# Driverless pallet stacker

**Who needs it and why**
- Warehouses that move pallets between floor, conveyor and low racks, often at night with no driver on shift.

**Work**
- Carries 1,400 kg, centred 600 mm from the fork heel; goods up to 1,200 mm tall.
- Raises its forks to any height up to 1,600 mm; full lift, laden, within 20 s.
- Travels at 1.0 m/s laden, and climbs short 3% ramps.
- Turns within a radius of 1.7 m.
- Runs 5 hours between charges at a mean 700 W.

**What it must fit**
- Open-bottom pallets. Openings are 100 mm high and reach from 75 to 300 mm either side of the pallet's centre line.
- Doors and aisles: at most 2,200 mm long, 1,100 mm wide and 2,500 mm high, forks down.
- Goods lifts rated for 2,500 kg, so the truck itself may weigh 1,100 kg.
- Existing charging docks: 24 V, 100 A, two spring contacts on the truck's left, 270 and 340 mm above the floor.

**Surroundings**
- Indoors, dry, 5 to 40 °C.
- Concrete floors, uneven by up to 8 mm either way under the truck.

**Safety**
- ISO 3691-4.
- Emergency stops within reach at the front and on both sides at the rear.

**Business**
- 200 trucks a year.
- Factory cost of at most €32,000.
- We build welded steel handling equipment. Tooling for the whole truck may cost €25,000, and four fitters do the assembly.

## Design

**Where 1,400 kg can stand**

A counterbalanced truck loses first. The load's moment about the fork heel is 1,400 kg x 0.6 m = 840 kg m. The length limit leaves about 1 m for the body, so its centre lies some 0.5 m from the heel. Balance alone would need 1,680 kg, and I may have 1,100.

So the load stands on legs that enter the pallet with the forks. The roller bogies sit 630 mm behind the heel, 30 mm past the load centre. The openings fix the rest: the lowered fork top is at 85 mm, and each fork is a 180 mm channel that drops over a leg 50 mm thick and 114 mm wide. The 80 mm rollers stand higher than the fork plate's underside, so that plate has a window over them.

With part of the truck's own mass, each leg is pushed up by about 8 kN. At the root that is 8 kN x 0.74 m = 5.9 kN m, or 125 MPa in 114 x 50 mm. Both legs and the foot beam are cut from one S355 plate, so no weld crosses that root.

**A 1,515 mm lift under a 2.5 m door**

A cylinder that lifted the forks directly would need 1,515 mm of stroke and would stand over 3 m tall when extended. A telescopic mast would fit, but adds a second pair of channels and rollers that 1,600 mm doesn't need. I choose one fixed mast, 2,180 mm high, and a ram that lifts a crosshead. Two leaf chains over its wheels double the motion, so the stroke is 757.5 mm.

The price is double the force. With an estimated 125 kg of carriage, 1,525 kg x 9.81 x 2 = 29.9 kN. On a 50 mm bore that is 152 bar, before the crosshead's weight and friction. The relief valve opens at 175. A 7 L/min pump moves the forks at up to 119 mm/s; I count on 115.

The load hangs 688 mm behind the chains: 13.7 kN x 0.688 m = 9.4 kN m. Rollers 350 mm apart turn that into 13.5 kN each. With the carriage's own weight, the two 120 mm channels see about 57 MPa as beams, plus local bending of their flanges under the rollers.

**The fork heel**

Each fork carries 6.9 kN at 600 mm, 4.1 kN m. Two upright blades, 20 mm thick and 60 mm deep, have a section modulus of 24,000 mm³: 172 MPa before the corner's notch effect. A weld there would be the first thing to crack. Blade and upright are therefore one laser-cut piece with a dressed sweep of 36 mm radius. The folded 6 mm channel is welded to the blades lengthwise, and the back plate meets the uprights only from 90 mm above the forks. Fork arms must bear three times their rated load without yielding: 3 x 172 = 516 MPa. S355 would yield, so these pieces are cut from S690. That leaves 690 / 516 = 1.34 for the notch effect, which is still to be worked out. Their welds to the S355 parts are still to be tried.

**One driven wheel that keeps its grip**

Two fixed drive wheels steered by speed difference would drag the load rollers, 1,200 mm behind, sideways. One steered wheel on the centre line, turning ±110 degrees, lets the truck pivot between its rollers.

Two casters carry the body's corners. With the drive fixed rigidly, an 8 mm hollow could lift its tyre off the floor, so it hangs in a sprung arm that follows 20 mm down and 10 mm up. Two 37 N/mm springs, compressed 45 mm, push at a lever of 220 mm against the wheel's 295 mm. That gives 2.5 kN on the tyre, and about 3.4 kN with the drive's own weight.

With 2% rolling drag, the laden ramp needs 2,350 kg x 9.81 x 0.05 = 1.15 kN. Driving forward also tends to lift the wheel, by push x pivot height / 295 mm. A pivot at the arm's own level, 350 mm up, leaves only 0.9 kN of grip at the bottom of the travel, where the tyre load is 2.5 kN (friction 0.6). That fails. I put the pivot 70 mm above the floor, which leaves 1.3 kN. Stiffer springs would also help, but they take load from the casters, which steady a raised pallet.

The 1.75 kW motor through 21.3:1 gives 112 N m after losses, or 0.97 kN at the tyre. Level travel needs 0.46 kN. Ramps draw on the 300 N m peak, so they must be short.

Turning the wheel at rest takes about 0.6 x 3.4 kN x 75 mm / 4 = 38 N m. The steering servo gives 1.27 N m x 200, about 215 N m after losses. A crossed roller ring carries the whole drive.

**Fitting five hours into a short body**

5 h x 700 W is 3.5 kWh. A 24 V, 180 Ah pack holds 4.3 kWh, so 81% is used. It lies across the truck, behind the motor and above the arm, and slides out through a door on the left. The electrical plate stands in front of it, over the motor. All current peaks together reach 483 A, inside the plug's 500 A. A fan draws air through vents in both sides for the 40 °C case.

**Seeing people**

A scanner stands half sunk in the front skirt, where the rubber safety edge leads it by 20 mm. A second looks back over the legs, but the forks block it until they are above 300 mm. Below that, only the fork-tip sensors guard the way back, so speed forks first is held to 0.3 m/s. Any stop cuts the drives' torque, and springs close the brake and the lowering valve.

**What a plate shop can make 200 times**

€25,000 buys no injection mould for a cover 940 mm wide. The cover is vacuum-formed ABS over one plug and trimmed on a router, so its walls need draft and soft edges. Frame, arm and carriage are mostly laser- or plasma-cut plate, welded. The arm's bearing seats are milled after welding, so weld distortion doesn't reach them. Pins, chain wheels and pads are turned. Motors, gearbox, reducer, bearings, cylinder, power unit and sensors are bought.

**Leads that move**

The motor's leads hang in a slack bow from a cleat above the drive, which takes up steering and float. Two carriage cables run over a sheave on the crosshead at the chains' own radius, so they keep pace with the forks.

**Building and servicing it**

The frame is welded and painted, then takes bogies, casters and cylinder. The drive is built on its arm at the bench, lowered in and screwed to the bulkhead. Carriage, top stops, crosshead and chains follow, then the power unit, electrics, battery and head, and the cover last. Two nuts and two pegs hold the cover. Jack screws reset the wheel load as the tyre wears, and set screws take up the mast's side pads. A new pad or mast roller needs the carriage out.

**Check against the brief**

- Load and height: travel met by calculation, 85 to 1,600 mm. The force for 1,400 kg isn't shown: the crosshead's weight and friction, not yet worked out, must fit between 152 and 175 bar. The relief margin is thin, and stability with goods 1,200 mm tall is open; both to be tested. A rack or conveyor must leave the legs more than 80 mm of free height above the floor. Pallet feet hang 100 mm below the fork tops, so the highest shelf lies just under 1,500 mm. Whether the buyer's racks and conveyors suit this is still to be asked.
- Lift time: about 15 s, including a slow last 50 mm; met by calculation.
- Speed: met by calculation with the body leading and the forks below 175 mm, 0.46 kN needed and 0.97 available, and 1.7 m/s at the motor's 3,000 rpm; forks first it is held to 0.3 m/s. The buyer has yet to say whether that, and 0.1 m/s with raised forks, will do.
- Ramp: only just met by calculation at friction 0.6, with 1.3 kN of grip against 1.15 kN. At 0.5 the wheel would slip at the bottom of its travel; to be tested, and below 0.52 the tyre's compound or the springs must change.
- Turning radius: met, 1.48 m over the bumper.
- Running time: met at 700 W with a new pack; one worn to 80% of its capacity holds 3.46 kWh and just misses it, so packs must be replaced at 82%. That leaves 1% to spare, so five hours on such a pack are to be tested.
- Pallets: met by calculation on a level floor and with an 8 mm rise under the rollers; forks span 100 to 280 mm from the centre line, with 15 mm clear above. That rise lifts the tips by 8 x 1,750 / 1,230 = 11 mm, measured from the casters, so 10 mm clear, as 85 mm rollers would leave, would miss the entry. The 80 mm rollers let legs and forks sit 5 mm lower, which costs as much ground clearance. With the casters in an 8 mm hollow too, the tips rise 16 x 1,750 / 1,230 - 8 = 14.8 mm of the 15 clear. Welding tolerances exceed what is left, so the forks must sit lower still, and entry is to be tested on such a floor.
- Size: met, 1,973 x 990 x 2,246 mm.
- Mass: about 950 kg of the 1,100 allowed, an estimate; to be weighed.
- Charging dock: heights and current met, with contact strips centred at 270 and 340 mm. They lie 30 mm inside the bumper's side, so the reach of the dock's springs is to be tested.
- Floor: met for the drive wheel downward, 20 mm against 8 + 8 = 16, but missed upward: on a rise, with the casters in a hollow, it needs 16 mm and has 10. The arm then meets the bulkhead and lifts the casters, so its rear edge must be cut back. The motor's flange would then come within about 1 mm of the battery tray, so that gap must grow too. The casters are rigid, so one may lift over a hollow; to be tested, once a raised pallet's lean is worked out.
- Temperature: to be tested.
- ISO 3691-4: to be assessed and tested. The front scanner doesn't see the flanks, so speed drops to 0.1 m/s when steered beyond 45 degrees.
- Emergency stops: met; one on the console, two at the rear, all about 1.2 m above the floor.
- Cost: not costed. The single mast, cut plate, formed cover and bought drives serve it.
- Tooling: not costed; the cover's plug is the main forming tool.
- Volume: not shown for four fitters and 200 trucks a year. Hours per truck must be worked out, and cost and tooling priced, before release.

The weakest point is stability with a raised load. The roller track is only 380 mm, and I estimate just 0.5 kN left on the casters in a forks-first stop at full height. Both need a tilt and braking test. Above 175 mm of fork height, where the low switch opens, the safety controller therefore holds travel to 0.1 m/s. A stop then lifts the centre of mass by at most v²/2g = 0.5 mm, but approaches to a rack take longer.

**Not yet fit to raise a pallet**

The S690 heels have still to be proven, in notch effect and welds, and the truck has still to pass its tilt and braking tests. Both hold up its release, since a failure in either could bring down 1,400 kg.

design.py (build123d, millimetres) builds the pieces and their assembly, and ends with product, the parts list, where each made piece names the folder of its shop programs. Its other words: bodies: what moves as one, the first standing still; joins: how the copies of a body hold; joints: a tree, each at 0 in the pose drawn; stops: copies that meet at the end of a range; couples: gears, screws, belts and cables; rolls: how it runs on the floor; springs: their two ends; cables: drawn only; order: each copy with the way it comes from, and how far; show: about six seconds of the product at work; along: threaded on before the wire is fixed; yearly: how many are made in a year; spec: the ratings, loads, sizes and flows of such a product; drives: what moves each axis; tools: tool points with their payload; unit: two parts of one bought reducer or screw; tolerances: datums, sizes and fits that matter, by piece. Part 1 of 6:

FILE: design.py
"""Driverless pallet stacker on support legs: 1,400 kg at 600 mm, forks to 1,600 mm.

x runs forward from the rear edge of the white cover, y to the truck's left, z up from the floor.
Plates of the frame are drawn from that datum, those of the carriage from the top of the forks,
and the parts of the drive from the foot of the steering axis.
"""
import functools
import itertools
import math

from build123d import *


SIDES = (-1, 1)  # right, left
UP, DOWN, AHEAD, BACK, LEFT, RIGHT = (0, 0, 1), (0, 0, -1), (1, 0, 0), (-1, 0, 0), (0, 1, 0), (0, -1, 0)
CUT = Mode.SUBTRACT
PITCH = {3: 0.5, 4: 0.7, 5: 0.8, 6: 1, 8: 1.25, 10: 1.5, 12: 1.75, 16: 2}  # ISO 261, coarse
CLEAR = {3: 3.4, 4: 4.5, 5: 5.5, 6: 6.6, 8: 9, 10: 11, 12: 13.5, 16: 17.5}  # ISO 273, medium
TAP_DRILL = {3: 2.5, 4: 3.3, 5: 4.2, 6: 5, 8: 6.8, 10: 8.5, 12: 10.2, 16: 14}
DRILL_POINT = 0.3  # of the diameter, at 118 degrees
LEAD_IN, PRESS, RUN = 1, 0.01, 0.06  # chamfer; what a shaft is over its bearing, and under its bush
PILOT_PLAY, SEAT_PLAY = 0.04, 0.05  # what a pilot is under a bought bore, and a seat over a bought spigot


def sin(degrees):
    return math.sin(math.radians(degrees))


def cos(degrees):
    return math.cos(math.radians(degrees))


def polar(radius, degrees, z):
    return (radius * cos(degrees), radius * sin(degrees), z)


def at(point, way=UP):
    """A place whose z axis points that way; a screw there has its head on that side."""
    way = Vector(way).normalized()
    across = Vector(LEFT) if abs(way.X) > 0.7 else Vector(AHEAD)
    return Plane(point, x_dir=across - way * across.dot(way), z_dir=way).location


def ring_of(count, radius, z, way=UP, first=0):
    return [at(polar(radius, first + 360 * k / count, z), way) for k in range(count)]


def within(place, places):
    return [place * each for each in places]


def within_each(places, place):
    return [each * place for each in places]


# ---------------------------------------------------------------- legs and mast
GROUND_GAP = 25
LEG_Y, LEG_HIGH, LEG_CORE, LEG_CHEEK = 190, 50, 90, 12
LEG_TOP, LEG_HALF = GROUND_GAP + LEG_HIGH, LEG_CORE / 2 + LEG_CHEEK
BOGIE_X, BOGIE_Z, BOGIE_SPAN, BOGIE_PIN = -930, 47, 110, 20
LOAD_ROLLER_D, LOAD_ROLLER_WIDE, ROCKER_T, ROCKER_END, SHIM_T, AXLE_PLAY = 80, 70, 8, 18, 1, 0.02
ROLLER_BEARING = (20, 47, 14)  # 6204
AXLE_DROP, ROCKER_Y = BOGIE_Z - LOAD_ROLLER_D / 2, LOAD_ROLLER_WIDE / 2 + SHIM_T
CORE_END, CHEEK_END, CHEEK_LAP, CHEEK_LAND, LEG_ROOT_R = BOGIE_X + 110, BOGIE_X - 70, 200, 8, 20
ROCKER_BUSH, ROCKER_BUSH_LONG, LOCK_PIN, LOCK_PIN_LONG = 23, 10, 5, 45  # ISO 3547 and ISO 8752
MAST_X, MAST_DEEP, MAST_FLANGE, MAST_WALL, MAST_HALF, MAST_TOP = -130, 120, 50, 16, 315, 2180
MAST_REAR, MAST_FRONT, WEB_Y = MAST_X - MAST_DEEP / 2, MAST_X + MAST_DEEP / 2, MAST_HALF - MAST_WALL
TIE_Z, TIE_DEEP, TIE_HIGH, TIE_WALL, TIE_END_T, CAP_T = 2012, 80, 100, 6, 5, 12
TIE_FRONT, TIE_MID = MAST_FRONT + TIE_DEEP, TIE_Z + TIE_HIGH / 2
LIFTING_EYE_Y = 270  # for two eye bolts DIN 580 M16
GREASE_Z, GREASE_HOLE, MAST_COVER_T = 135, 16, 2  # the hole behind the cover reaches the thrust pads
MAST_COVER_HOLES, MAST_COVER_RIM = ((42, 131), (-42, 131), (13, 243), (-13, 243), (-42, 227), (-42, 257)), 12
DUCT_WIDE, DUCT_DEEP, DUCT_FOOT, DUCT_TOP = 40, 30, 1130, 1990
HARNESS_Y, HARNESS_Z, HARNESS_HEAD_Y, HARNESS_HOLE, LEAD_HOLE, PLUG_HOLE = MAST_HALF + 18, 1070, 120, 32, 14, 22

# ---------------------------------------------------------------- black body
BODY_HALF, BODY_TOP, SIDE_T, SIDE_FRONT, BULKHEAD_T = 445, 1150, 6, 310, 12
INNER_Y, BULKHEAD_X = BODY_HALF - SIDE_T, MAST_FRONT + BULKHEAD_T
SKIRT_FRONT, SKIRT_TOP, SKIRT_BOW, SKIRT_CORNER, SKIRT_FLAT, SKIRT_LAND = 473, 280, 1800, 100, 65, 12
DECK_Z, DECK_T, WELL_D = 140, 20, 350
DECK_TOP = DECK_Z + DECK_T
VENT_X, VENT_Z, VENT_LONG, VENT_STEP, VENT_SLOTS, VENT_PITCH, VENT_SLOT = 90, 878, 120, 30, 7, 20, 9
DOOR_REAR, DOOR_FRONT, DOOR_FOOT, DOOR_TOP, DOOR_T, DOOR_LAP = -46, 160, 398, 1020, 2, 10
HINGE_X, HINGE_Z, HINGE_RISE, DOOR_SWING, DOOR_VENT_X = DOOR_FRONT + DOOR_LAP + 2, (500, 940), DOOR_T + 5.5, 170, 58
LOCK_X, LOCK_Z, LOCK_FLATS, LOCK_SQUARE, CAM_REACH, CAM_T = -16, 710, 20, 9, 36, 4
RAIL_REAR, RAIL_T, RAIL_HIGH, BUMPER_DEEP = 15, 10, 40, 40
RAIL_BACK, RAIL_LIP, RAIL_SLOT, RAIL_MOUTH = 5, 2, 30, 26  # the C that the edge's foot snaps into
SCANNER_Z, SCANNER_SIZE, SCANNER_HIGH, HOOD_T = 118, 60, 86, 3
SCANNER_SUNK, HOOD_HALF, HOOD_EAR_Z = 30, 37, 30  # half in the skirt, so that the safety edge leads it by 20 mm
HOOD_TOP = SCANNER_HIGH + 5 + HOOD_T
CHARGE_X, CHARGE_Z, CHARGE_LONG, CHARGE_HIGH, CHARGE_T, CHARGE_PITCH, CHARGE_STUD_X = 135, 305, 200, 150, 16, 70, 200
REAR_PANEL_T, REAR_PANEL_X = 3, -1
REAR_STOP_Y, REAR_STOP_Z, REAR_SCANNER_AT, SCANNER_STAND = 385, 1230, (-125, 95), (45, 50, 40)  # the stand's foot, width and back

# ---------------------------------------------------------------- white cover
COVER_HALF, COVER_FOOT, COVER_TOP, COVER_FRONT, COVER_BOW = 470, 255, 1385, 488, 2400
COVER_WALL, COVER_ROUND, COVER_DRAFT = 3.9, 34, 2.5  # the wall is 8 mm sheet as it thins on the plug
SLOPE, CREASE_X = 39.5, 152
FACET_WIDE, FACET_DEEP, CORNER_X = 58, 40, 398
SHOULDER_Z, NOTCH_X, NOTCH_R, FOOT_R = 1152, 300, 45, 22
HEM_HIGH, HEM_STEP, HEM_RISE = 16, 3, 7
RECESS_TOP, RECESS_LONG, RECESS_WIDE, RECESS_DEEP, RECESS_ROUND, RECESS_RIM = 49, 292, 456, 26, 8, 14
CONSOLE_MID, CONSOLE_WIDE, CONSOLE_LONG, CONSOLE_T = -180, 428, 238, 2
OPENING_WIDE, OPENING_LONG, OPENING_R = 388, 198, 12
STRIP_Z, STRIP_LONG, STRIP_HIGH, DIFFUSER_T = 375, 750, 26, 5
BRACKET_T, BRACKET_WIDE, BRACKET_LEG, BRACKET_FLANGE, BRACKET_HOLE = 3, 40, 60, 42, 28
SLOPE_PLANE = Plane((CREASE_X, 0, COVER_TOP), x_dir=LEFT, z_dir=(sin(SLOPE), 0, cos(SLOPE)))
RECESS_FLOOR = Plane(SLOPE_PLANE.from_local_coords((0, CONSOLE_MID, -RECESS_DEEP)), x_dir=LEFT, z_dir=SLOPE_PLANE.z_dir)
CONSOLE = RECESS_FLOOR.location
SCREEN_AT, SCREEN_BEZEL, SCREEN_BODY, SCREEN_GLASS = (-92, -18), (204, 148), (186, 126), (156, 94)
STOP_AT, START_AT, KEY_AT, RESET_AT, BUTTON_HOLE = (105, -62), (168, -70), (105, 20), (168, 20), 22.5  # IEC 60947-5-1

# ---------------------------------------------------------------- head
HEAD_DEEP, HEAD_HALF, HEAD_HIGH, HEAD_CORNER, HEAD_T, HEAD_BRACKET_T, HEAD_BRACKET_HALF = 163, 295, 123, 55, 2, 5, 230
HEAD_FRONT, HEAD_TOP = TIE_FRONT + HEAD_DEEP, TIE_Z + HEAD_HIGH
HEAD_BOW, HEAD_FLAT, HEAD_LAND = 1600, 30, 8
HEAD_BRACKET_FRONT, LID_GAP, HAND_HOLE, HAND_HOLE_AT = HEAD_FRONT - 8, 1, (100, 130), (85, 130)
CAMERA_Z, CAMERA_SLOT = 2077, (22, 78)
LAMP_Y, BEACON_X, SPOT_X, SPOT_DROP, SPOT_TILT = 131, 92, 50, 80, 50
LIDAR_X, LIDAR_BASE, LIDAR_D, LIDAR_TOP = 103, 104, 77, 2246

# ---------------------------------------------------------------- lift
FORK_LOW, FORK_HIGH, LIFT = 85, 1600, 200
FORK_Z, STROKE = FORK_LOW + LIFT, (FORK_HIGH - FORK_LOW) / 2
HEEL_X, FORK_LONG, FORK_WIDE, FORK_DEEP, FORK_T, FORK_BEND = -300, 1150, 180, 60, 6, 10
FORK_TIP, NOSE_LONG, NOSE_ANGLE, NOSE_HIGH, NOSE_R, NOSE_RAMP = HEEL_X - FORK_LONG, 140, 20, 42, 20, 110
NOSE_X = FORK_TIP + NOSE_LONG
FORK_FLAT, WINDOW = FORK_WIDE / 2 - FORK_T - FORK_BEND, (224, 92)
CARRIAGE_HALF, CARRIAGE_HIGH, BACK_T, HEEL_T, HEEL_FRONT, HEEL_TOE, CHEEK_T, CHEEK_FRONT = 300, 445, 12, 20, -205, -1100, 20, -83
BACK_X = HEEL_X + BACK_T
FORK_INSIDE, FOLD_FOOT = FORK_WIDE / 2 - FORK_T, -FORK_T - FORK_BEND
HEEL_INNER, CHEEK_OUTER = LEG_Y - FORK_INSIDE, LEG_Y + FORK_INSIDE - HEEL_T
HEEL_R, HEEL_RAMP, HEEL_CLEAR, FOLD_END, FORK_END = 36, 50, 90, -600, -235  # no weld crosses the heel below HEEL_CLEAR
CONDUIT_D, CONDUIT_WALL, CONDUIT_Z, CONDUIT_ENDS, LEAD_GROOVE = 15, 1.5, -33, (NOSE_X + 60, HEEL_TOE), 14  # they pass an M8 plug, 10 across
CONDUIT_Y = HEEL_INNER + CONDUIT_D / 2
HEEL_CLAMP_HOLES = ((HEEL_TOE + 30, -50), (HEEL_TOE + 300, -50), (BACK_X + 25, 400))  # they hold the plate while it is grooved
TIP_RECESS, TIP_OPENING, TIP_SENSOR_LONG, TIP_PLUG, SENSOR_SEAT_T, SENSOR_SEAT_WIDE, SENSOR_SEAT_HIGH = 8, 20, 51, 9, 10, 40, 38
MAST_ROLLER, ROLLER_Z, ROLLER_Y, STUB_D, STUB_COLLAR, SIDE_PLAY = (35, 87.2, 26), (50, 400), 264, 40, 50, 0.8
PAD_SET, PAD_STEM, PAD_STEM_LONG, PAD_SCREW = 2, 20, 18, (12, 50)  # each thrust pad is set 0 to 5 out, as the mast measures and the pad wears
ANCHOR_Z, ANCHOR_T, ANCHOR_FRONT = 200, 20, -190
TOP_STOP_LONG, TOP_STOP_T, TOP_STOP_HIGH, OVERTRAVEL = 80, 35, 40, 20  # the cylinder ends the lift; the chains may be set this much short
RAM_X, BARREL_D, BORE_D, ROD_D, BARREL_TOP, GLAND_LONG, PISTON_LONG, PORT_Z = -150, 63, 50, 40, 1280, 60, 50, 200
RAM_SEAT, RAM_BRACKET_Z, RAM_BRACKET_T, RAM_BRACKET_HALF = 10, 1100, 20, 98
CROSSHEAD_Z, CROSSHEAD_D, CROSSHEAD_HALF, CROSSHEAD_FLAT, ROD_SPIGOT = 1345 + LIFT / 2, 68, 50, 27, 25
CHAIN_Y, CHAIN_D, WHEEL_ROOT, WHEEL_RIM, WHEEL_WIDE, WHEEL_GROOVE = 75, 14, 110, 136, 40, 26
CHAIN_R, WHEEL_BEARING, RING_D = (WHEEL_ROOT + CHAIN_D) / 2, (35, 72, 17), 45  # 6207
JOURNAL_END, SHEAVE_WIDE, SHEAVE_ROOT, SHEAVE_RIM, SHEAVE_GROOVE, SHEAVE_PITCH = CHAIN_Y + WHEEL_WIDE / 2, 24, 118, 134, 8, 11
SHEAVE_Y, SLEEVE_LONG, END_CAP_D, END_CAP_T = JOURNAL_END + 3 + SHEAVE_WIDE / 2, SHEAVE_WIDE + 2, 56, 7
KEEPER_T, KEEPER_WIDE, KEEPER_GAP = 4, 40, 3
HEEL_STOP_T, HEEL_STOP_HIGH, PADDLE_T, PADDLE_HALF, PADDLE_STROKE, PADDLE_PIN, PADDLE_PINS_AT = 12, 40, 4, 78, 8, 10, (60, 60)
PADDLE_X, PADDLE_TONGUE, PADDLE_RIM = HEEL_X - HEEL_STOP_T - PADDLE_STROKE, 50, 12
HEEL_BUSH_D, HEEL_BUSH_FLANGE, HEEL_BUSH_LONG, HEEL_SPRING = 16, 2, 48, dict(wire=1.2, outer=18, coils=4, free=30)
DRAW_WIRE_AT, LOW_SWITCH_Z, TOP_SWITCH_Z = (-175, -97), 175, 2035
PALLET_LONG, PALLET_WIDE, PALLET_OPENING, PALLET_DECK, CARTON = 800, 1100, 100, 24, (396, 362, 295)

# ---------------------------------------------------------------- drive, steering and casters
STEER_X, DRIVE_WHEEL_D, DRIVE_WHEEL_WIDE, STEER_RANGE, STEER_STOP = 270, 230, 75, 110, 115
AXLE_Z, LAYSHAFT_Y, HELICAL_RATIO, BEVEL_RATIO = DRIVE_WHEEL_D / 2, 80, 3.55, 6
MODULE, GEAR_TEETH, PINION_TEETH, GEAR_WIDE, BACKLASH, REDUCER_RATIO, PINION_ANGLE = 3, 90, 18, 25, 0.15, 40, 72
GEAR_Z, GEAR_BORE, GEAR_HUB = 290, 80, 170
SLEW_Z, SLEW_BORE, SLEW_D, SLEW_HIGH, SLEW_INNER_PCD, SLEW_OUTER_PCD = GEAR_Z + GEAR_WIDE + 2, 115, 240, 28, 139, 217
SLEW_TOP, SLEW_SEAT = SLEW_Z + SLEW_HIGH, 3
ARM_Z, ARM_T, ARM_HALF, ARM_HOLE = SLEW_TOP - SLEW_SEAT, 20, 222, 196
ARM_TOP = ARM_Z + ARM_T
ADAPTER_D, ADAPTER_HIGH, MOTOR_PILOT, MOTOR_PCD, MOTOR_D, MOTOR_LONG, MOTOR_SHAFT = 186, 40, 110, 165, 140, 175, 22
MOTOR_Z = SLEW_TOP + ADAPTER_HIGH
BRAKE_Z, BRAKE_HIGH, BRAKE_BORE, ENCODER_HIGH, PHASE_X, PHASE_Y = MOTOR_Z + MOTOR_LONG, 44, 20, 34, 92, (-18, 0, 18)
DOG_Z, DOG_D, DOG_LONG, DOG_REACH, STOP_R = ARM_TOP + 10, 12, 50, 117, 112
LIMIT_ANGLE, LIMIT_GAP = STEER_STOP - 1, 1.5  # the dog's edge trips each sensor between the range and the stop
PINION_R, PINION_LONG, PINION_HUB, PINION_BORE, KEY = MODULE * (GEAR_TEETH + PINION_TEETH) / 2, 40, 40, 22, 6  # key to DIN 6885
REDUCER_D, REDUCER_PILOT, REDUCER_HIGH, SERVO_SIZE, SERVO_LONG, SERVO_SHAFT = 80, 70, 108, 60, 125, 14
REDUCER_FLANGE, REDUCER_CORNER, REDUCER_NECK, REDUCER_SHAFT, REDUCER_SUNK = 84, 8, 18, 36, 12  # sunk in the arm, so that the teeth mesh on its shaft
REDUCER_Z, REDUCER_POCKET = ARM_TOP - REDUCER_SUNK, (REDUCER_FLANGE + 1, REDUCER_FLANGE + 1, REDUCER_CORNER + 0.5)
SERVO_Z = REDUCER_Z + REDUCER_HIGH
# The arm's pivot lies low, so that the tyre's push changes its load by 0.24 of it only. The springs and the drive's weight
# press the tyre down with 3.4 kN, and with 2.5 kN when it has followed the floor 20 mm down; the jack screws make up for wear.
# That leaves the casters enough to stay down in a safety stop with the rated load at full height.
PIVOT_X, PIVOT_Z, PIVOT_Y, PIVOT_D, PIVOT_BUSH, ARM_LUG_T, BUSH_FLANGE = -25, 70, 120, 20, 25, 20, 2
FRAME_LUG_T, FRAME_LUG_DEEP, FRAME_LUG_Z, FRAME_LUG_SCREW_Z = 25, 60, (42, 185), (105, 160)
FRAME_LUG_Y = PIVOT_Y + ARM_LUG_T / 2 + BUSH_FLANGE + 0.5 + FRAME_LUG_T / 2
FLOAT_DOWN, FLOAT_UP, DECK_STOP_X = 4, 2, 35
WEB_X, WEB_T, WEB_FOOT, SPRING_Y, SPRING_Z, POST_STEM = 95, 12, 240, 55, 290, 20
ARM_SPRING, SPRING_FITTED = dict(wire=9, outer=80, coils=5, free=140), 95
SPRING_CAP_T, SPRING_SPIGOT, SPIGOT_LONG, JACK_SOCKET, JACK_SOCKET_D, JACK_LONG = 10, 60, 8, 12, 16.5, 100
CASTER_X, CASTER_Y, CASTER_D, CASTER_WIDE, CASTER_TRAIL, CASTER_PLATE_T = 300, 320, 100, 50, 35, 6

# ---------------------------------------------------------------- battery, hydraulics and electrics
TRAY_Z, TRAY_T, TRAY_FRONT, LEDGE_T, LEDGE_WIDE = 392, 10, 158, 12, 50
RUNNER_T, RUNNER_WIDE, RUNNER_HIGH, RUNNER_FENCE, RUNNER_PLAY, RUNNER_HALF, RUNNER_FLARE, RUNNER_RAMP = 5, 44, 20, 9, 1, 436, 55, 45
BATTERY_X, BATTERY_DEEP, BATTERY_HALF, BATTERY_HIGH, BATTERY_Z = 51, 190, 330, 580, TRAY_Z + TRAY_T + RUNNER_T
PUMP_X, PUMP_Y, PUMP_Z, PUMP_BLOCK, PUMP_BRACKET_T = 300, -310, 400, (120, 120, 70), 12
PLATE_X, PLATE_T, PLATE_HALF, PLATE_FOOT, PLATE_TOP, TAB_T, TAB_Z = 169, 8, 405, 690, 1170, 8, (710, 1010)
PLATE_FACE = PLATE_X + PLATE_T
TRUNK_Z, TRUNK_HIGH, TRUNK_DEEP, TRUNK_HALF, SLOT_PITCH = 945, 60, 80, 376, 16
BAR_WIDE, BAR_T, BAR_HALF, BAR_STAND, PLUS_Z, MINUS_Z = 25, 8, 360, 30, 748, 712
BAR_TAPS = {"pump": -304, "traction": -150, "steering": 20, "controls": 110, "battery": 190, "charge": 280}
BARRIER_HALF, BARRIER_HIGH, BARRIER_FOOT, BARRIER_T, LUG_T, LUG_WASHER = 330, 55, 30, 4, 3, (8.4, 18, 2)  # washer to DIN 6796, pressed flat
BARRIER_WAY, LIMIT_PORT_X, LIMIT_PORTS = 12, 13, (-32, 32)
BOARD_WIDE, BOARD_HIGH, BOARD_T, BOARD_CORNER, BOARD_STAND, BOARD_PLUG_ROW = 232, 104, 1.6, 3, 8, -42
BOARD_PLUGS = {"supply": -6, "can in": -5, "can out": -4, "valve": -3, "strip": -2, "sounder": -1, "fan": 1, "height": 2, "charge": 3, "head": 5}  # over these slots of the trunk
BOARD_HOLES = [(x, y) for x in (-110, 0, 110) for y in (-26, 46)]
RAIL_Y, RAIL_Z, RAIL_LONG = 204, 1100, 268  # IEC 60715 top-hat rail, 35 x 7.5
STAY_X, STAY_Y, STAY_Z, STAY_T, STAY_HIGH, CLEAT_DEEP = 330, -70, 1005, 4, 40, 26
CLEAT_WAYS = {"U": (9, PHASE_Y[0]), "V": (9, PHASE_Y[1]), "W": (9, PHASE_Y[2]), "brake": (5, 34), "encoder": (6, 48)}  # diameter, y
CLAMP_HIGH, CLAMP_PITCH = 27, 20  # DIN 3015-3

# ---------------------------------------------------------------- press fits, held to IT7
ARM_BUSH_SEAT, HEEL_BUSH_SEAT, WHEEL_SEAT = PIVOT_BUSH + 5 * PRESS, HEEL_BUSH_D + 4 * PRESS, WHEEL_BEARING[1] - 3 * PRESS

# ---------------------------------------------------------------- places
CARRIAGE, DRIVE, CROSSHEAD = Pos(0, 0, FORK_Z), Pos(STEER_X, 0, 0), at((RAM_X, 0, CROSSHEAD_Z), LEFT)
BOGIES = [Pos(BOGIE_X, side * LEG_Y, BOGIE_Z) for side in SIDES]
AXLES = [bogie * at((end * BOGIE_SPAN / 2, 0, -AXLE_DROP), LEFT) for bogie in BOGIES for end in SIDES]
ROCKERS = [bogie * Pos(0, way * (ROCKER_Y + ROCKER_T / 2), 0) for bogie in BOGIES for way in SIDES]
CASTERS = [Pos(CASTER_X, side * CASTER_Y, 0) for side in SIDES]
PIVOTS = [at((PIVOT_X, side * PIVOT_Y, PIVOT_Z), (0, side, 0)) for side in SIDES]
POSTS = [at((WEB_X, side * SPRING_Y, SPRING_Z), BACK) for side in SIDES]
SPRING_CAPS = within_each(POSTS, Pos(0, 0, SPRING_FITTED))
ARM_PIN = at((PIVOT_X, 0, PIVOT_Z), LEFT) * Rot(0, 0, 90)
BOGIE_PINS = [bogie * at((0, 0, 0), (0, side, 0)) for bogie, side in zip(BOGIES, SIDES)]
ARM_PIN_LOCK, BOGIE_PIN_LOCK = (at((0, 0, z), LEFT) for z in (FRAME_LUG_Y, LEG_HALF - LEG_CHEEK / 2))
ROCKER_BUSHES = [bogie * at((0, way * (ROCKER_Y + ROCKER_T), 0), (0, -way, 0)) for bogie in BOGIES for way in SIDES]
CHANNELS = [Pos(MAST_X, side * MAST_HALF, 0) * Rot(0, 0, 90 + 90 * side) for side in SIDES]
KEEPER = Pos(RAM_X, 0, CROSSHEAD_Z)
PINION_AXIS = Pos(polar(PINION_R, PINION_ANGLE, 0)) * Rot(0, 0, PINION_ANGLE)
PINION_PHASE = Rot(0, 0, 180 / PINION_TEETH)
STUBS = [at((MAST_X, side * ROLLER_Y, FORK_Z + z), (0, side, 0)) * Rot(0, 0, 90 - 90 * side) for side in SIDES for z in ROLLER_Z]
CHAIN_WHEELS = [at((RAM_X, side * CHAIN_Y, CROSSHEAD_Z), (0, side, 0)) for side in SIDES]
END_CAPS = [at((RAM_X, -JOURNAL_END, CROSSHEAD_Z), RIGHT), at((RAM_X, JOURNAL_END + SLEEVE_LONG, CROSSHEAD_Z), LEFT)]
ANCHORS = [at((RAM_X + CHAIN_R, side * CHAIN_Y, RAM_BRACKET_Z)) for side in SIDES] + [at((RAM_X - CHAIN_R, side * CHAIN_Y, FORK_Z + ANCHOR_Z)) for side in SIDES]
HEEL_GUIDES = [at((HEEL_X, side * PADDLE_PINS_AT[0], PADDLE_PINS_AT[1]), AHEAD) for side in SIDES]
HEEL_SWITCH = at((HEEL_X, 0, PADDLE_PINS_AT[1]), BACK)
LOW_SWITCH, TOP_SWITCH = (at((MAST_FRONT, CHEEK_T / 2 - CHEEK_OUTER, z), BACK) for z in (LOW_SWITCH_Z, TOP_SWITCH_Z))
TIP_SENSOR = at((FORK_TIP + FORK_T + SENSOR_SEAT_T, 0, -FORK_T - SENSOR_SEAT_HIGH / 2), AHEAD)
TIP_FACE = TIP_RECESS - FORK_T - SENSOR_SEAT_T
TIP_TAIL = TIP_FACE + TIP_SENSOR_LONG
DRAW_WIRE = Pos(DRAW_WIRE_AT[0] + 20, DRAW_WIRE_AT[1], LEG_TOP)
WIRE_EYE = at((ANCHOR_FRONT, DRAW_WIRE_AT[1], ANCHOR_Z + ANCHOR_T / 2), AHEAD)
FORK_CAMERA, JUNCTION = Pos(BACK_X, 0, 150), Pos(BACK_X, 0, 330)
LIMIT_SENSORS = [Rot(0, 0, side * LIMIT_ANGLE) * Pos(DOG_REACH + LIMIT_GAP, 0, ARM_TOP) for side in SIDES]
PUMP, BATTERY = Pos(PUMP_X, PUMP_Y, PUMP_Z), Pos(BATTERY_X, 0, BATTERY_Z)
RUNNERS = [BATTERY * Rot(0, 0, turn) * Pos(-BATTERY_DEEP / 2 - RUNNER_PLAY - RUNNER_FENCE, 0, -RUNNER_T) for turn in (0, 180)]
FAN = at((VENT_X, -INNER_Y, VENT_Z), LEFT)
HINGES, LOCK = [at((HINGE_X, BODY_HALF, z), LEFT) for z in HINGE_Z], at((LOCK_X, BODY_HALF + DOOR_T, LOCK_Z), LEFT)
CABLE_GLAND = at((BULKHEAD_X, SHEAVE_Y, 1050), AHEAD)  # takes the pull of the carriage's two cables
CHARGER = at((CHARGE_X, BODY_HALF, CHARGE_Z), LEFT)
SCANNER = Pos(SKIRT_FRONT - SCANNER_SUNK, 0, SCANNER_Z)
REAR_SCANNER = Pos(*REAR_SCANNER_AT, SCANNER_Z) * Rot(0, 0, 180)
REAR_STOPS = [at((REAR_PANEL_X - REAR_PANEL_T, side * REAR_STOP_Y, REAR_STOP_Z), BACK) for side in SIDES]
CLEAT, CARRIAGE_CLAMP = Pos(STAY_X, 0, STAY_Z), at((BACK_X, 80, 360), AHEAD)
DECK_CLAMPS = [Pos(275, -411, DECK_TOP) * Rot(0, 0, -90), Pos(432, -190, DECK_TOP)]
LIDAR, BEACON, SPOT = Pos(LIDAR_X, 0, HEAD_TOP - HEAD_T), at((BEACON_X, LAMP_Y, TIE_Z), DOWN), Pos(SPOT_X, -LAMP_Y, TIE_Z)
HEAD_FLOOR = TIE_Z + HEAD_T + HEAD_BRACKET_T
HEAD_CAMERA, HEAD_TERMINALS = Pos(HEAD_FRONT - 22, 0, HEAD_FLOOR), Pos(TIE_FRONT + HEAD_BRACKET_T, -90, TIE_MID + 8)
ON_PLATE = {name: Pos(PLATE_FACE, y, z) for name, (y, z) in {
    "pump controller": (-352, 845), "battery socket": (392, 865),
    "pump contactor": (-272, 845), "traction drive": (-144, 835), "steering drive": (32, 845), "line contactor": (128, 845), "fuse": (232, 840),
    "charge fuse": (284, 840), "charge contactor": (336, 845), "trunk": (0, TRUNK_Z), "computer": (-304, RAIL_Z), "inertial unit": (-192, 1070), "sounder": (368, 1070),
    "rail": (RAIL_Y, RAIL_Z), "switch": (88, RAIL_Z), "safety": (160, RAIL_Z), "converter": (240, RAIL_Z), "breaker": (288, RAIL_Z), "precharge": (320, RAIL_Z)}.items()}
CONTACTORS = [ON_PLATE[name] for name in ("pump contactor", "charge contactor")]
BOARD = at((PLATE_FACE + BOARD_STAND, -48, 1092), AHEAD)
BARS = [at((PLATE_FACE + BAR_STAND, 0, z), AHEAD) for z in (PLUS_Z, MINUS_Z)]
BARRIER = Pos(PLATE_FACE, 0, (PLUS_Z + MINUS_Z - BARRIER_T) / 2)


def cover_inside(x):
    """Half the width and the height of the room inside the cover."""
    lean, wall = math.tan(math.radians(COVER_DRAFT)), COVER_WALL / cos(COVER_DRAFT)
    return COVER_HALF - wall - x * lean, COVER_TOP - wall + (CREASE_X - x) * lean


PEG_Z, PEG_X = 330, SIDE_FRONT + 1
COVER_BRACKETS = [Plane((REAR_PANEL_X, side * 360, cover_inside(REAR_PANEL_X)[1]), x_dir=AHEAD, z_dir=UP).location for side in SIDES] \
    + [Plane((PEG_X, side * cover_inside(PEG_X)[0], PEG_Z), x_dir=AHEAD, z_dir=(0, side, 0)).location for side in SIDES]

# ---------------------------------------------------------------- screws: where each head bears
AXLE_SET_SCREWS = [at((end * (BOGIE_SPAN / 2 + ROCKER_END - AXLE_PLAY / 2), 0, -AXLE_DROP), (end, 0, 0)) for end in SIDES]
CASTER_SCREWS = [at((x, y, DECK_Z - CASTER_PLATE_T), DOWN) for x in (-40, 40) for y in (-52.5, 52.5)]  # plate 135 x 110, holes 105 x 80
WHEEL_SCREWS = [at((40 * cos(72 * k), 6, AXLE_Z + 40 * sin(72 * k)), RIGHT) for k in range(5)]
SLEW_OUTER_SCREWS = ring_of(12, SLEW_OUTER_PCD / 2, SLEW_Z + 9, DOWN, 15)  # the pattern of the RU178
SLEW_INNER_SCREWS = ring_of(12, SLEW_INNER_PCD / 2, SLEW_TOP + 22, UP, 15)
MOTOR_SCREWS = ring_of(4, MOTOR_PCD / 2, MOTOR_Z + 14, UP, 30)
INPUT_SET_SCREW = at((0, -MOTOR_SHAFT / 2 - 8, MOTOR_Z - 15), RIGHT)
BRAKE_SCREWS = ring_of(3, 54, BRAKE_Z + 8, UP, 60)
ENCODER_SCREWS = ring_of(2, 35, BRAKE_Z + BRAKE_HIGH + 3, UP, 90)
REDUCER_SCREWS = ring_of(4, 50, REDUCER_Z + 8, UP, 45)
SERVO_SCREWS = ring_of(4, 35, SERVO_Z + 7, UP, 45)
PINION_SCREW = at((0, 0, GEAR_Z - 3), DOWN)
STOP_ANGLE = STEER_STOP + math.degrees(math.asin((DOG_D + 18) / 2 / STOP_R))
STOP_SCREWS = [at(polar(STOP_R, side * STOP_ANGLE, ARM_TOP)) for side in SIDES]
LIMIT_SCREWS = [at((x, 0, 15)) for x in (12, 24)]
DOG = at((DOG_REACH - DOG_LONG, 0, DOG_Z), AHEAD)
FRAME_LUGS = [Pos(0, side * FRAME_LUG_Y, 0) for side in SIDES]
FRAME_LUG_SCREWS = [at((MAST_FRONT, 0, z), BACK) for z in FRAME_LUG_SCREW_Z]
JACK_SCREWS = within_each(SPRING_CAPS, Pos(0, 0, SPRING_CAP_T - JACK_SOCKET + JACK_LONG))
JACK_NUTS = within_each(POSTS, Pos(0, 0, WEB_X - MAST_FRONT))
MAST_COVER_SCREWS = [at((x, -MAST_COVER_T, z), RIGHT) for x, z in MAST_COVER_HOLES]
TIE_PLUG = at((TIE_FRONT - 20, -TIE_END_T / 2, TIE_Z + 36), RIGHT)
LIFTING_EYES = [at((MAST_FRONT + TIE_DEEP / 2, side * LIFTING_EYE_Y, TIE_Z + TIE_HIGH + CAP_T)) for side in SIDES]
KEEPER_SCREWS = [at((0, side * 28, CROSSHEAD_FLAT + KEEPER_T)) for side in SIDES]
CLAMP_SCREW = Pos(0, 0, CLAMP_HIGH)
RAM_FOOT_SCREW, ROD_SCREW = at((RAM_X, 0, GROUND_GAP), DOWN), at((RAM_X, 0, CROSSHEAD_Z + CROSSHEAD_FLAT))
BUFFERS = [at((MAST_X, side * (CHEEK_OUTER - CHEEK_T / 2), LEG_TOP)) for side in SIDES]
TOP_STOP_Z = FORK_HIGH + ROLLER_Z[1] + math.ceil(MAST_ROLLER[1] / 2) + OVERTRAVEL + TOP_STOP_HIGH / 2
TOP_STOP_SCREWS = [at((side * 20, MAST_WALL + TOP_STOP_T, TOP_STOP_Z), LEFT) for side in SIDES]
DRAW_WIRE_SCREWS = [at((0, y, 4)) for y in (-38, 38)]
FORK_CAMERA_SCREWS = [at((3, y, 0), AHEAD) for y in (-50, 50)]
JUNCTION_SCREWS = [at((3, y, 0), AHEAD) for y in (-58, 58)]
TRAY_SCREWS = [at((x, side * (INNER_Y - LEDGE_WIDE / 2), TRAY_Z + TRAY_T)) for side in SIDES for x in (0, 100)]
RUNNER_SCREWS = [at((RUNNER_WIDE - 18, y, RUNNER_T - 1)) for y in (-300, -100, 100, 300)]
BATTERY_KEEPERS, BATTERY_SCREWS = ([at((x, side * (BATTERY_HALF + 18), z)) for x in (-75, 75)] for side, z in zip(SIDES, (-RUNNER_T, 10)))
BATTERY_STOP = at((MAST_FRONT, BATTERY_HALF + 35, BATTERY_Z + BATTERY_HIGH + 13), BACK)  # meets the lifting bar while the pack still stands on the tray
PUMP_SCREWS = [at((-PUMP_BLOCK[0] / 2 - PUMP_BRACKET_T, y, PUMP_BLOCK[2] / 2), BACK) for y in (-41, 41)]
PUMP_MOTOR_SCREWS = ring_of(4, 72, PUMP_BLOCK[2] + 6, UP, 45)
PLATE_SCREWS = [at((PLATE_FACE, side * 390, z), AHEAD) for side in SIDES for z in TAB_Z]
FEET = {"pump contactor": (0, 44), "line contactor": (0, 52), "charge contactor": (0, 44), "traction drive": (94, 50), "steering drive": (0, 61),
        "fuse": (0, 60), "charge fuse": (0, 60), "computer": (78, 30), "inertial unit": (0, 33), "sounder": (0, 38), "pump controller": (0, 61), "battery socket": (0, 48)}


def feet(name):
    """The screws of a unit on the electrical plate, on its 3 mm foot."""
    y, z = FEET[name]
    return [at((3, a, b), AHEAD) for a in sorted({-y, y}) for b in (-z, z)]


UNIT_SCREWS = [ON_PLATE[name] * screw for name in FEET for screw in feet(name)]
DIN_SCREWS = [at((1, y, 0), AHEAD) for y in (-95, 5, 100)]
TRUNK_SCREWS = [at((2, y, 0), AHEAD) for y in (-340, 0, 340)]
INSULATORS = [bar * at((y, 0, -BAR_STAND)) for bar in BARS for y in (12 - BAR_HALF, BAR_HALF - 12)]
BAR_HOLES = {use: at((y, 0, BAR_T)) for use, y in BAR_TAPS.items()}
LUGS = [BARS[0] * BAR_HOLES["battery"]] + within(BARS[1], BAR_HOLES.values())
BRANCH_FUSES = [BARS[0] * BAR_HOLES[use] for use in ("pump", "traction", "steering", "controls")]
LUG_HEADS, LUG_BACKS = (within_each(LUGS + BRANCH_FUSES, face) for face in (Pos(0, 0, LUG_T), at((0, 0, -BAR_T), DOWN)))
BARRIER_SCREWS = [at((BARRIER_T, y, 18), AHEAD) for y in (-240, -40, 240)]
STAY_SCREWS = [at((PLATE_FACE + STAY_T, STAY_Y - reach, STAY_Z), AHEAD) for reach in (22, 44)]
CLEAT_SCREWS = [at((CLEAT_DEEP, y, 0), AHEAD) for y in (-34, 62)]
BOARD_SCREWS = [BOARD * Pos(x, y, BOARD_T) for x, y in BOARD_HOLES]
FAN_SCREWS = [at((x, y, 25)) for x in (-52.5, 52.5) for y in (-52.5, 52.5)]
HINGE_SCREWS = [at((x, y, DOOR_T + 3)) for x in (-26, 20) for y in (-17, 17)]
CAM_FACE = -DOOR_T - SIDE_T - 0.2
CAM_SCREW = at((0, 0, CAM_FACE - CAM_T), DOWN)
CHARGER_SCREWS = [at((x, 0, 6)) for x in (-85, 85)]
REAR_PANEL_SCREWS = [at((MAST_FRONT + BULKHEAD_T / 2, y, BODY_TOP + REAR_PANEL_T)) for y in (-400, -180, 180, 400)]
COVER_STUDS = [bracket * at((BRACKET_T, 0, -BRACKET_HOLE), BACK) for bracket in COVER_BRACKETS]  # the upper two take nuts, the lower two are pegs
COVER_NUTS = within_each(COVER_STUDS[:2], Pos(0, 0, BRACKET_T + REAR_PANEL_T))
CONSOLE_STUDS = [at((x, y, CONSOLE_T), DOWN) for x in (-150, 0, 150) for y in (-109, 109)]
SCREEN_SCREWS = [at((SCREEN_AT[0] + x, SCREEN_AT[1] + y, 0), DOWN) for x in (-70, 70) for y in (-68.5, 68.5)]
BUTTONS = [Pos(*place, CONSOLE_T) for place in (STOP_AT, START_AT, RESET_AT, KEY_AT)]
RAIL_Z_MID = GROUND_GAP + RAIL_HIGH / 2
RAIL_SCREWS = [at((x, side * (BODY_HALF + RAIL_BACK), RAIL_Z_MID), (0, side, 0)) for side in SIDES for x in (50, 280)] \
    + [at((SKIRT_FRONT + RAIL_BACK, y, RAIL_Z_MID), AHEAD) for y in (-45, 45)]
BUMPER_LEAD = at((SKIRT_FRONT + RAIL_BACK, 0, RAIL_Z_MID), AHEAD)
HOOD_SCREWS = [at((SCANNER_SUNK + HOOD_T, side * (HOOD_HALF + 14), HOOD_EAR_Z), AHEAD) for side in SIDES]
SCANNER_SCREWS = [at((-HOOD_T, y, 20), BACK) for y in (-20, 20)]
STAND_SCREWS = [at((-28, side * 15, LEG_TOP + HOOD_T - SCANNER_Z)) for side in SIDES]
HEAD_SCREWS = [at((TIE_FRONT + HEAD_BRACKET_T, y, z), AHEAD) for y in (-200, 200) for z in (TIE_Z + 30, TIE_Z + 76)]
SHELL_SCREWS = [at((x, y, TIE_Z), DOWN) for x, y in ((48, -45), (48, 45), (132, 0))]
HEAD_DRAIN = at((105, 0, TIE_Z), DOWN)
LID_SCREWS = [at((x, side * (HEAD_BRACKET_HALF - 16), HEAD_TOP)) for x in (40, 130) for side in SIDES]
LIDAR_SCREWS = [at((x, y, 5)) for x in (-44, 44) for y in (-44, 44)]
BEACON_SCREWS = ring_of(2, 31, 5, UP, 90)
SPOT_SCREWS = [at((0, y, -3), DOWN) for y in (-54, 54)]
HEAD_CAMERA_SCREWS = [at((0, y, -HEAD_BRACKET_T), DOWN) for y in (-18, 18)]
HEAD_TERMINAL_SCREWS = [at((3.5, 0, z), AHEAD) for z in (-32, 32)]


# ================================================================ features that many pieces share
def block(x0, x1, y0, y1, z0, z1, mode=Mode.ADD):
    with Locations(((x0 + x1) / 2, (y0 + y1) / 2, (z0 + z1) / 2)):
        Box(abs(x1 - x0), abs(y1 - y0), abs(z1 - z0), mode=mode)


def boss(d, z0, z1, places=(Location(),), mode=Mode.ADD):
    with Locations(*[place * Pos(0, 0, (z0 + z1) / 2) for place in places]):
        Cylinder(d / 2, abs(z1 - z0), mode=mode)


def holes(places, d, depth=30, start=0):
    """Holes along the shanks of the screws that stand at those places."""
    boss(d, -start, -depth, places, CUT)


def blind_holes(places, d, depth, start=0):
    """With the drill's point."""
    holes(places, d, depth, start)
    with Locations(*[place * Pos(0, 0, -depth) * Rot(180, 0, 0) for place in places]):
        Cone(d / 2, 0, d * DRILL_POINT, align=(Align.CENTER, Align.CENTER, Align.MIN), mode=CUT)


def blind_threads(places, d, tip, start=0):
    """Tapped two pitches past the screw's tip, and drilled three pitches further."""
    tapped = tip + math.ceil(2 * PITCH[d])
    holes(places, d, tapped, start)
    blind_holes(places, TAP_DRILL[d], tapped + math.ceil(3 * PITCH[d]), start)


def countersinks(places, d, depth, sunk=0):
    """For ISO 10642 heads, flush or that far under the face."""
    with Locations(*within_each(places, Pos(0, 0, sunk))):
        Cone(0.1, 1.12 * d + sunk, 1.12 * d + sunk - 0.1, align=(Align.CENTER, Align.CENTER, Align.MAX), mode=CUT)
    holes(places, CLEAR[d], depth)


def lathe(*corners, mode=Mode.ADD, place=Location()):
    """Revolves a half section, given as (diameter, z), about z."""
    with BuildSketch(Plane(place * Plane.XZ.location)) as section:
        Polygon(*[(d / 2, z) for d, z in corners], align=None)
    revolve(section.sketch, place.z_axis, mode=mode)


def outline(corners, radius=0):
    """A face through corners (u, v) or (u, v, radius)."""
    with BuildSketch() as sketch:
        Polygon(*[corner[:2] for corner in corners], align=None)
        for corner in corners:
            if size := (corner[2] if len(corner) > 2 else radius):
                fillet(sketch.vertices().sort_by_distance((*corner[:2], 0))[0], size)
    face = sketch.face()
    return face if face.normal_at().Z > 0 else -face


def folded(corners, thickness, radius):
    """The section of a folded sheet, which lies to the left of the line through the corners."""
    points = [Vector(*corner) for corner in corners]
    inward = [Vector(UP).cross((b - a).normalized()) for a, b in zip(points, points[1:])]
    mitres = [inward[0], *[(a + b) / (1 + a.dot(b)) for a, b in zip(inward, inward[1:])], inward[-1]]
    inner = [point + mitre * thickness for point, mitre in zip(points, mitres)]
    radii = [(0, 0), *[(radius + thickness, radius) if a.cross(b).Z > 0 else (radius, radius + thickness) for a, b in zip(inward, inward[1:])], (0, 0)]
    return outline([(p.X, p.Y, r) for p, (r, _) in zip(points, radii)] + [(p.X, p.Y, r) for p, (_, r) in zip(inner, radii)][::-1])


def side_view(y):
    """Sketch x and z; extrude toward the right (-y) from this y."""
    return Plane.XZ.offset(-y)


def bow_angle(half, flat, bow, land, corner):
    """How far a bowed front turns between its flat middle and the land before its corner."""
    return math.degrees(math.asin((half - flat - corner) / math.hypot(bow - corner, land)) - math.atan2(land, bow - corner))


def bowed_plan(front, half, flat, bow, land, corner, grown, rear):
    """A plan with a bowed front and round corners, from x = rear forward, grown all round."""
    angle = bow_angle(half, flat, bow, land, corner)
    with BuildSketch() as plan:
        with BuildLine():
            middle = Line((front + grown, -flat), (front + grown, flat))
            arc = JernArc(middle @ 1, middle % 1, bow + grown, angle)
            run = Line(arc @ 1, arc @ 1 + (arc % 1) * land)
            turn = JernArc(run @ 1, run % 1, corner + grown, 90 - angle)
            side = Line(turn @ 1, (rear, half + grown))
            mirror([arc, run, turn, side], about=Plane.XZ)
            Line((rear, half + grown), (rear, -half - grown))
        make_face()
    face = plan.face()
    return face if face.normal_at().Z > 0 else -face


BODY_FRONT = (BODY_HALF, SKIRT_FLAT, SKIRT_BOW, SKIRT_LAND, SKIRT_CORNER)


def body_plan(grown, rear):
    return bowed_plan(SKIRT_FRONT, *BODY_FRONT, grown, rear)


def body_band(inner, outer, high, mode=Mode.ADD):
    """A band round the foot of the body, at the height of the bumper's rail."""
    with BuildSketch(Plane.XY.offset(RAIL_Z_MID)) as band:
        add(body_plan(outer, RAIL_REAR))
        add(body_plan(inner, RAIL_REAR), mode=CUT)
    extrude(band.sketch, amount=high / 2, both=True, mode=mode)


def mirrored(half):
    """The corners of an outline from those of its left half."""
    return half + [(x, -y, *radius) for x, y, *radius in half[::-1]]


def vent(x):
    """Slots that fill a diamond."""
    with BuildSketch() as slots:
        for row in range(-(VENT_SLOTS // 2), VENT_SLOTS // 2 + 1):
            with Locations((x, VENT_Z + row * VENT_PITCH)):
                SlotOverall(VENT_LONG - abs(row) * VENT_STEP, VENT_SLOT)
    return slots.sketch


def gear_outline(teeth):
    """Involute teeth at 20 degrees; one stands on +x."""
    pitch = MODULE * teeth / 2
    base, tip, root = pitch * cos(20), pitch + MODULE, pitch - 1.25 * MODULE
    involute = lambda r: math.degrees(math.sqrt((r / base) ** 2 - 1) - math.acos(base / r))
    half = lambda r: math.degrees((math.pi * MODULE / 2 - BACKLASH) / 2 / pitch) + involute(pitch) - involute(max(r, base))
    radii = [max(root, base) + (tip - max(root, base)) * k / 4 for k in range(5)]
    edges = []
    for middle in (360 * k / teeth for k in range(teeth)):
        for hand in SIDES:
            edges.append(Edge.make_spline([Vector(polar(r, middle + hand * half(r), 0)) for r in radii]))
            if root < base:
                edges.append(Edge.make_line(*[polar(r, middle + hand * half(base), 0) for r in (root, base)]))
        edges.append(Edge.make_three_point_arc(*[polar(tip, middle + way * half(tip), 0) for way in (-1, 0, 1)]))
        edges.append(Edge.make_three_point_arc(*[polar(root, middle + 180 / teeth + way * (180 / teeth - half(root)), 0) for way in (-1, 0, 1)]))
    face = Face(Wire(edges))
    return face if face.normal_at().Z > 0 else -face


# ================================================================ the welded frame
def make_foot_beam():
    """One plate with both legs, so that no weld lies where they bend most. Each leg ends in a tongue for its cheeks."""
    step = CORE_END + CHEEK_LAP + 15
    flank = [(MAST_REAR, LEG_HALF, LEG_ROOT_R), (step + 30, LEG_HALF, 20), (step, LEG_CORE / 2, 20), (CORE_END, LEG_CORE / 2, 0)]
    leg = [(x, LEG_Y + y, radius) for x, y, radius in mirrored(flank)]
    with BuildPart() as beam:
        with BuildSketch(Plane.XY.offset(GROUND_GAP)):
            add(outline(mirrored([(MAST_FRONT, MAST_HALF), (MAST_REAR, MAST_HALF), *leg])))
        extrude(amount=LEG_HIGH)
        countersinks([RAM_FOOT_SCREW], 12, LEG_HIGH)
        blind_holes([at((RAM_X, 0, LEG_TOP))], ROD_SPIGOT, RAM_SEAT)  # takes the cylinder's spigot
        blind_threads(BUFFERS, 8, 12)
        blind_threads(within(DRAW_WIRE, DRAW_WIRE_SCREWS), 5, 12, 4)
        blind_threads(within(REAR_SCANNER, STAND_SCREWS), 5, 12, HOOD_T)
    return beam.part

def make_leg_cheek():
    """Lower than the leg where it laps it, which leaves a land for a fillet all round."""
    lap = [(CORE_END + 20, 0, 0), (CORE_END + 60, CHEEK_LAND, 20), (CORE_END + CHEEK_LAP, CHEEK_LAND, 8)]
    with BuildPart() as cheek:
        with BuildSketch(side_view(LEG_CHEEK / 2)):
            add(outline([(x, GROUND_GAP + land, r) for x, land, r in lap] + [(x, LEG_TOP - land, r) for x, land, r in lap[::-1]]
                        + [(CHEEK_END + 30, LEG_TOP, 20), (CHEEK_END, BOGIE_Z + 8, 10), (CHEEK_END, GROUND_GAP, 12)]))
            with Locations((BOGIE_X, BOGIE_Z)):
                Circle(BOGIE_PIN / 2, mode=CUT)
        extrude(amount=LEG_CHEEK)
        holes([at((BOGIE_X, 0, LEG_TOP))], LOCK_PIN, LEG_HIGH)
    return cheek.part


def make_mast_channel():
    with BuildPart() as channel:
        with BuildSketch(Plane.XY.offset(LEG_TOP)):
            Rectangle(MAST_DEEP, MAST_FLANGE, align=(Align.CENTER, Align.MIN))
            with Locations((0, MAST_WALL)):
                Rectangle(MAST_DEEP - 2 * MAST_WALL, MAST_FLANGE, align=(Align.CENTER, Align.MIN), mode=CUT)
        extrude(amount=MAST_TOP - LEG_TOP)
        holes(TOP_STOP_SCREWS, 12, TOP_STOP_T + MAST_WALL)
        holes([at((0, MAST_WALL, GREASE_Z), LEFT)], GREASE_HOLE)
        blind_threads(MAST_COVER_SCREWS, 6, 10, MAST_COVER_T)
    return channel.part


def make_top_stop():
    """Lies across the roller's whole width, and keeps the carriage in the mast."""
    with BuildPart() as stop:
        with Locations((0, MAST_WALL + TOP_STOP_T / 2, TOP_STOP_Z)):
            Box(TOP_STOP_LONG, TOP_STOP_T, TOP_STOP_HIGH)
        holes(TOP_STOP_SCREWS, CLEAR[12], TOP_STOP_T)
    return stop.part


def make_mast_cover():
    (half, low), (_, high) = MAST_COVER_HOLES[0], MAST_COVER_HOLES[-1]
    with BuildPart() as cover:
        with BuildSketch(side_view(0)):
            with Locations((0, (low + high) / 2)):
                RectangleRounded(2 * (half + MAST_COVER_RIM), high - low + 2 * MAST_COVER_RIM, 8)
        extrude(amount=MAST_COVER_T)
        holes(MAST_COVER_SCREWS, CLEAR[6])
    return cover.part


def make_top_tie():
    with BuildPart() as tie:
        with BuildSketch(side_view(MAST_HALF)):
            with Locations((MAST_FRONT + TIE_DEEP / 2, TIE_MID)):
                RectangleRounded(TIE_DEEP, TIE_HIGH, 2 * TIE_WALL)
                RectangleRounded(TIE_DEEP - 2 * TIE_WALL, TIE_HIGH - 2 * TIE_WALL, TIE_WALL, mode=CUT)
        extrude(amount=2 * MAST_HALF)
        holes(HEAD_SCREWS, 6, 14)
        holes([at((TIE_FRONT, HARNESS_HEAD_Y, TIE_MID), AHEAD)], HARNESS_HOLE, 8)
        holes(LIFTING_EYES, 20, CAP_T + TIE_WALL)
        holes([TOP_SWITCH], 12, 8)
        holes([TOP_SWITCH], LEAD_HOLE, TIE_DEEP, TIE_DEEP - 8)
    return tie.part


def tie_end(cable_hole):
    with BuildPart() as end:
        with BuildSketch(side_view(TIE_END_T / 2)):
            with Locations((MAST_FRONT + TIE_DEEP / 2, TIE_MID)):
                RectangleRounded(TIE_DEEP - 2, TIE_HIGH - 2, 2 * TIE_WALL - 1)
                if cable_hole:
                    RectangleRounded(50, 36, 10, mode=CUT)
        extrude(amount=TIE_END_T)
        if not cable_hole:
            holes([TIE_PLUG], 6)  # vents the tube while it is welded and painted
    return end.part


def make_tie_end_right():
    return tie_end(False)


def make_tie_end_left():
    return tie_end(True)


def make_mast_cap():
    reach, ear = MAST_HALF + 22, MAST_X - 20
    half = [(TIE_FRONT - 1, reach, 6), (ear, reach, 6), (ear, MAST_HALF + 0.3), (MAST_FRONT + 0.3, MAST_HALF + 0.3)]
    with BuildPart() as cap:
        with BuildSketch(Plane.XY.offset(TIE_Z + TIE_HIGH)):
            add(outline(mirrored(half)))
        extrude(amount=CAP_T)
        holes(LIFTING_EYES, 16)
    return cap.part


def make_cable_duct():
    with BuildPart() as duct:
        with BuildSketch(Plane.XY.offset(DUCT_FOOT)):
            with Locations((MAST_X, MAST_HALF + DUCT_DEEP / 2)):
                RectangleRounded(DUCT_WIDE, DUCT_DEEP, 4)
                RectangleRounded(DUCT_WIDE - 4, DUCT_DEEP - 4, 2, mode=CUT)
        extrude(amount=DUCT_TOP - DUCT_FOOT)
    return duct.part


BULKHEAD_GROMMETS = [(HARNESS_Y + 12, HARNESS_Z), (DRAW_WIRE_AT[1] - 60, PORT_Z + 20)]


def make_bulkhead():
    with BuildPart() as bulkhead:
        with BuildSketch(Plane.YZ.offset(MAST_FRONT)):
            with Locations((0, GROUND_GAP)):
                Rectangle(2 * INNER_Y, BODY_TOP - GROUND_GAP, align=(Align.CENTER, Align.MIN))
            with Locations(*BULKHEAD_GROMMETS):
                Circle(20, mode=CUT)
            with Locations((0, PORT_Z)):
                Circle(24, mode=CUT)  # for the burst valve
        extrude(amount=BULKHEAD_T)
        holes([LOW_SWITCH], 12)
        holes([CABLE_GLAND], 25)
        holes([lug * screw for lug in FRAME_LUGS for screw in FRAME_LUG_SCREWS], CLEAR[12])
        holes(JACK_NUTS, 16)
        holes([BATTERY_STOP], 10)
        blind_threads(REAR_PANEL_SCREWS, 6, 16, REAR_PANEL_T)
    return bulkhead.part


def make_ram_bracket():
    ring = BARREL_D / 2 + 16
    half = [(MAST_FRONT, RAM_BRACKET_HALF), (RAM_X + 30, RAM_BRACKET_HALF, 10), (RAM_X - ring, ring - 18, 30)]
    with BuildPart() as bracket:
        with BuildSketch(Plane.XY.offset(RAM_BRACKET_Z)):
            add(outline(mirrored(half)))
            with Locations((RAM_X, 0)):
                Circle(BARREL_D / 2 + 0.25, mode=CUT)
        extrude(amount=RAM_BRACKET_T)
        boss(CLEAR[16], 0, RAM_BRACKET_T, ANCHORS[:2], CUT)
    return bracket.part


def side_plate(side):
    with BuildPart() as plate:
        with BuildSketch(side_view(side * (BODY_HALF - SIDE_T / 2) + SIDE_T / 2)):
            add(outline([(MAST_FRONT, GROUND_GAP), (SIDE_FRONT, GROUND_GAP), (SIDE_FRONT, BODY_TOP, 10), (MAST_FRONT, BODY_TOP)]))
            if side < 0:
                add(vent(VENT_X), mode=CUT)
            else:
                add(outline([(DOOR_REAR, DOOR_FOOT), (DOOR_FRONT, DOOR_FOOT), (DOOR_FRONT, DOOR_TOP), (DOOR_REAR, DOOR_TOP)], 3), mode=CUT)
                with Locations(*[(CHARGE_STUD_X, CHARGE_Z + way * CHARGE_PITCH / 2) for way in SIDES]):
                    Circle(13, mode=CUT)
        extrude(amount=SIDE_T)
        holes(RAIL_SCREWS[:4], 6)
        if side < 0:
            holes(within(FAN, FAN_SCREWS), 4, 40)
        else:
            holes([hinge * screw for hinge in HINGES for screw in HINGE_SCREWS[2:]] + within(CHARGER, CHARGER_SCREWS), 5)
    return plate.part


def make_side_plate_right():
    return side_plate(-1)


def make_side_plate_left():
    return side_plate(1)


def make_skirt():
    with BuildPart() as skirt:
        with BuildSketch(Plane.XY.offset(GROUND_GAP)):
            add(body_plan(0, SIDE_FRONT))
            add(body_plan(-SIDE_T, SIDE_FRONT), mode=CUT)
        extrude(amount=SKIRT_TOP - GROUND_GAP)
        holes(RAIL_SCREWS[4:], 6)
        holes(within(SCANNER, HOOD_SCREWS), 5)
        holes([BUMPER_LEAD], LEAD_HOLE)
        with BuildSketch(Plane.YZ.offset(SKIRT_FRONT)):
            with Locations((0, SCANNER_Z - 8)):
                RectangleRounded(2 * (HOOD_HALF + HOOD_T) + 1, HOOD_TOP + 10, 3, align=(Align.CENTER, Align.MIN))
        extrude(amount=-SIDE_T, mode=CUT)
    return skirt.part


def make_deck():
    with BuildPart() as deck:
        with BuildSketch(Plane.XY.offset(DECK_Z)):
            add(body_plan(-SIDE_T, BULKHEAD_X))
            with Locations((STEER_X, 0)):
                Circle(WELL_D / 2, mode=CUT)
                Rectangle(WELL_D, 2 * SKIRT_FLAT, align=(Align.MIN, Align.CENTER), mode=CUT)  # for the scanner and the leads beside it
            with Locations((BULKHEAD_X, 0)):
                RectangleRounded(2 * (DECK_STOP_X - BULKHEAD_X), 2 * (FRAME_LUG_Y + FRAME_LUG_T), 20, mode=CUT)  # its front edge is the arm's lower stop
        extrude(amount=DECK_T)
        holes([caster * screw for caster in CASTERS for screw in CASTER_SCREWS], 10)
        holes(DECK_CLAMPS, 6)
    return deck.part


def make_tray_ledge():
    with BuildPart() as ledge:
        block(BULKHEAD_X, TRAY_FRONT, -LEDGE_WIDE / 2, LEDGE_WIDE / 2, TRAY_Z - LEDGE_T, TRAY_Z)
        holes([at((screw.position.X, 0, TRAY_Z)) for screw in TRAY_SCREWS[2:]], 8)
    return ledge.part
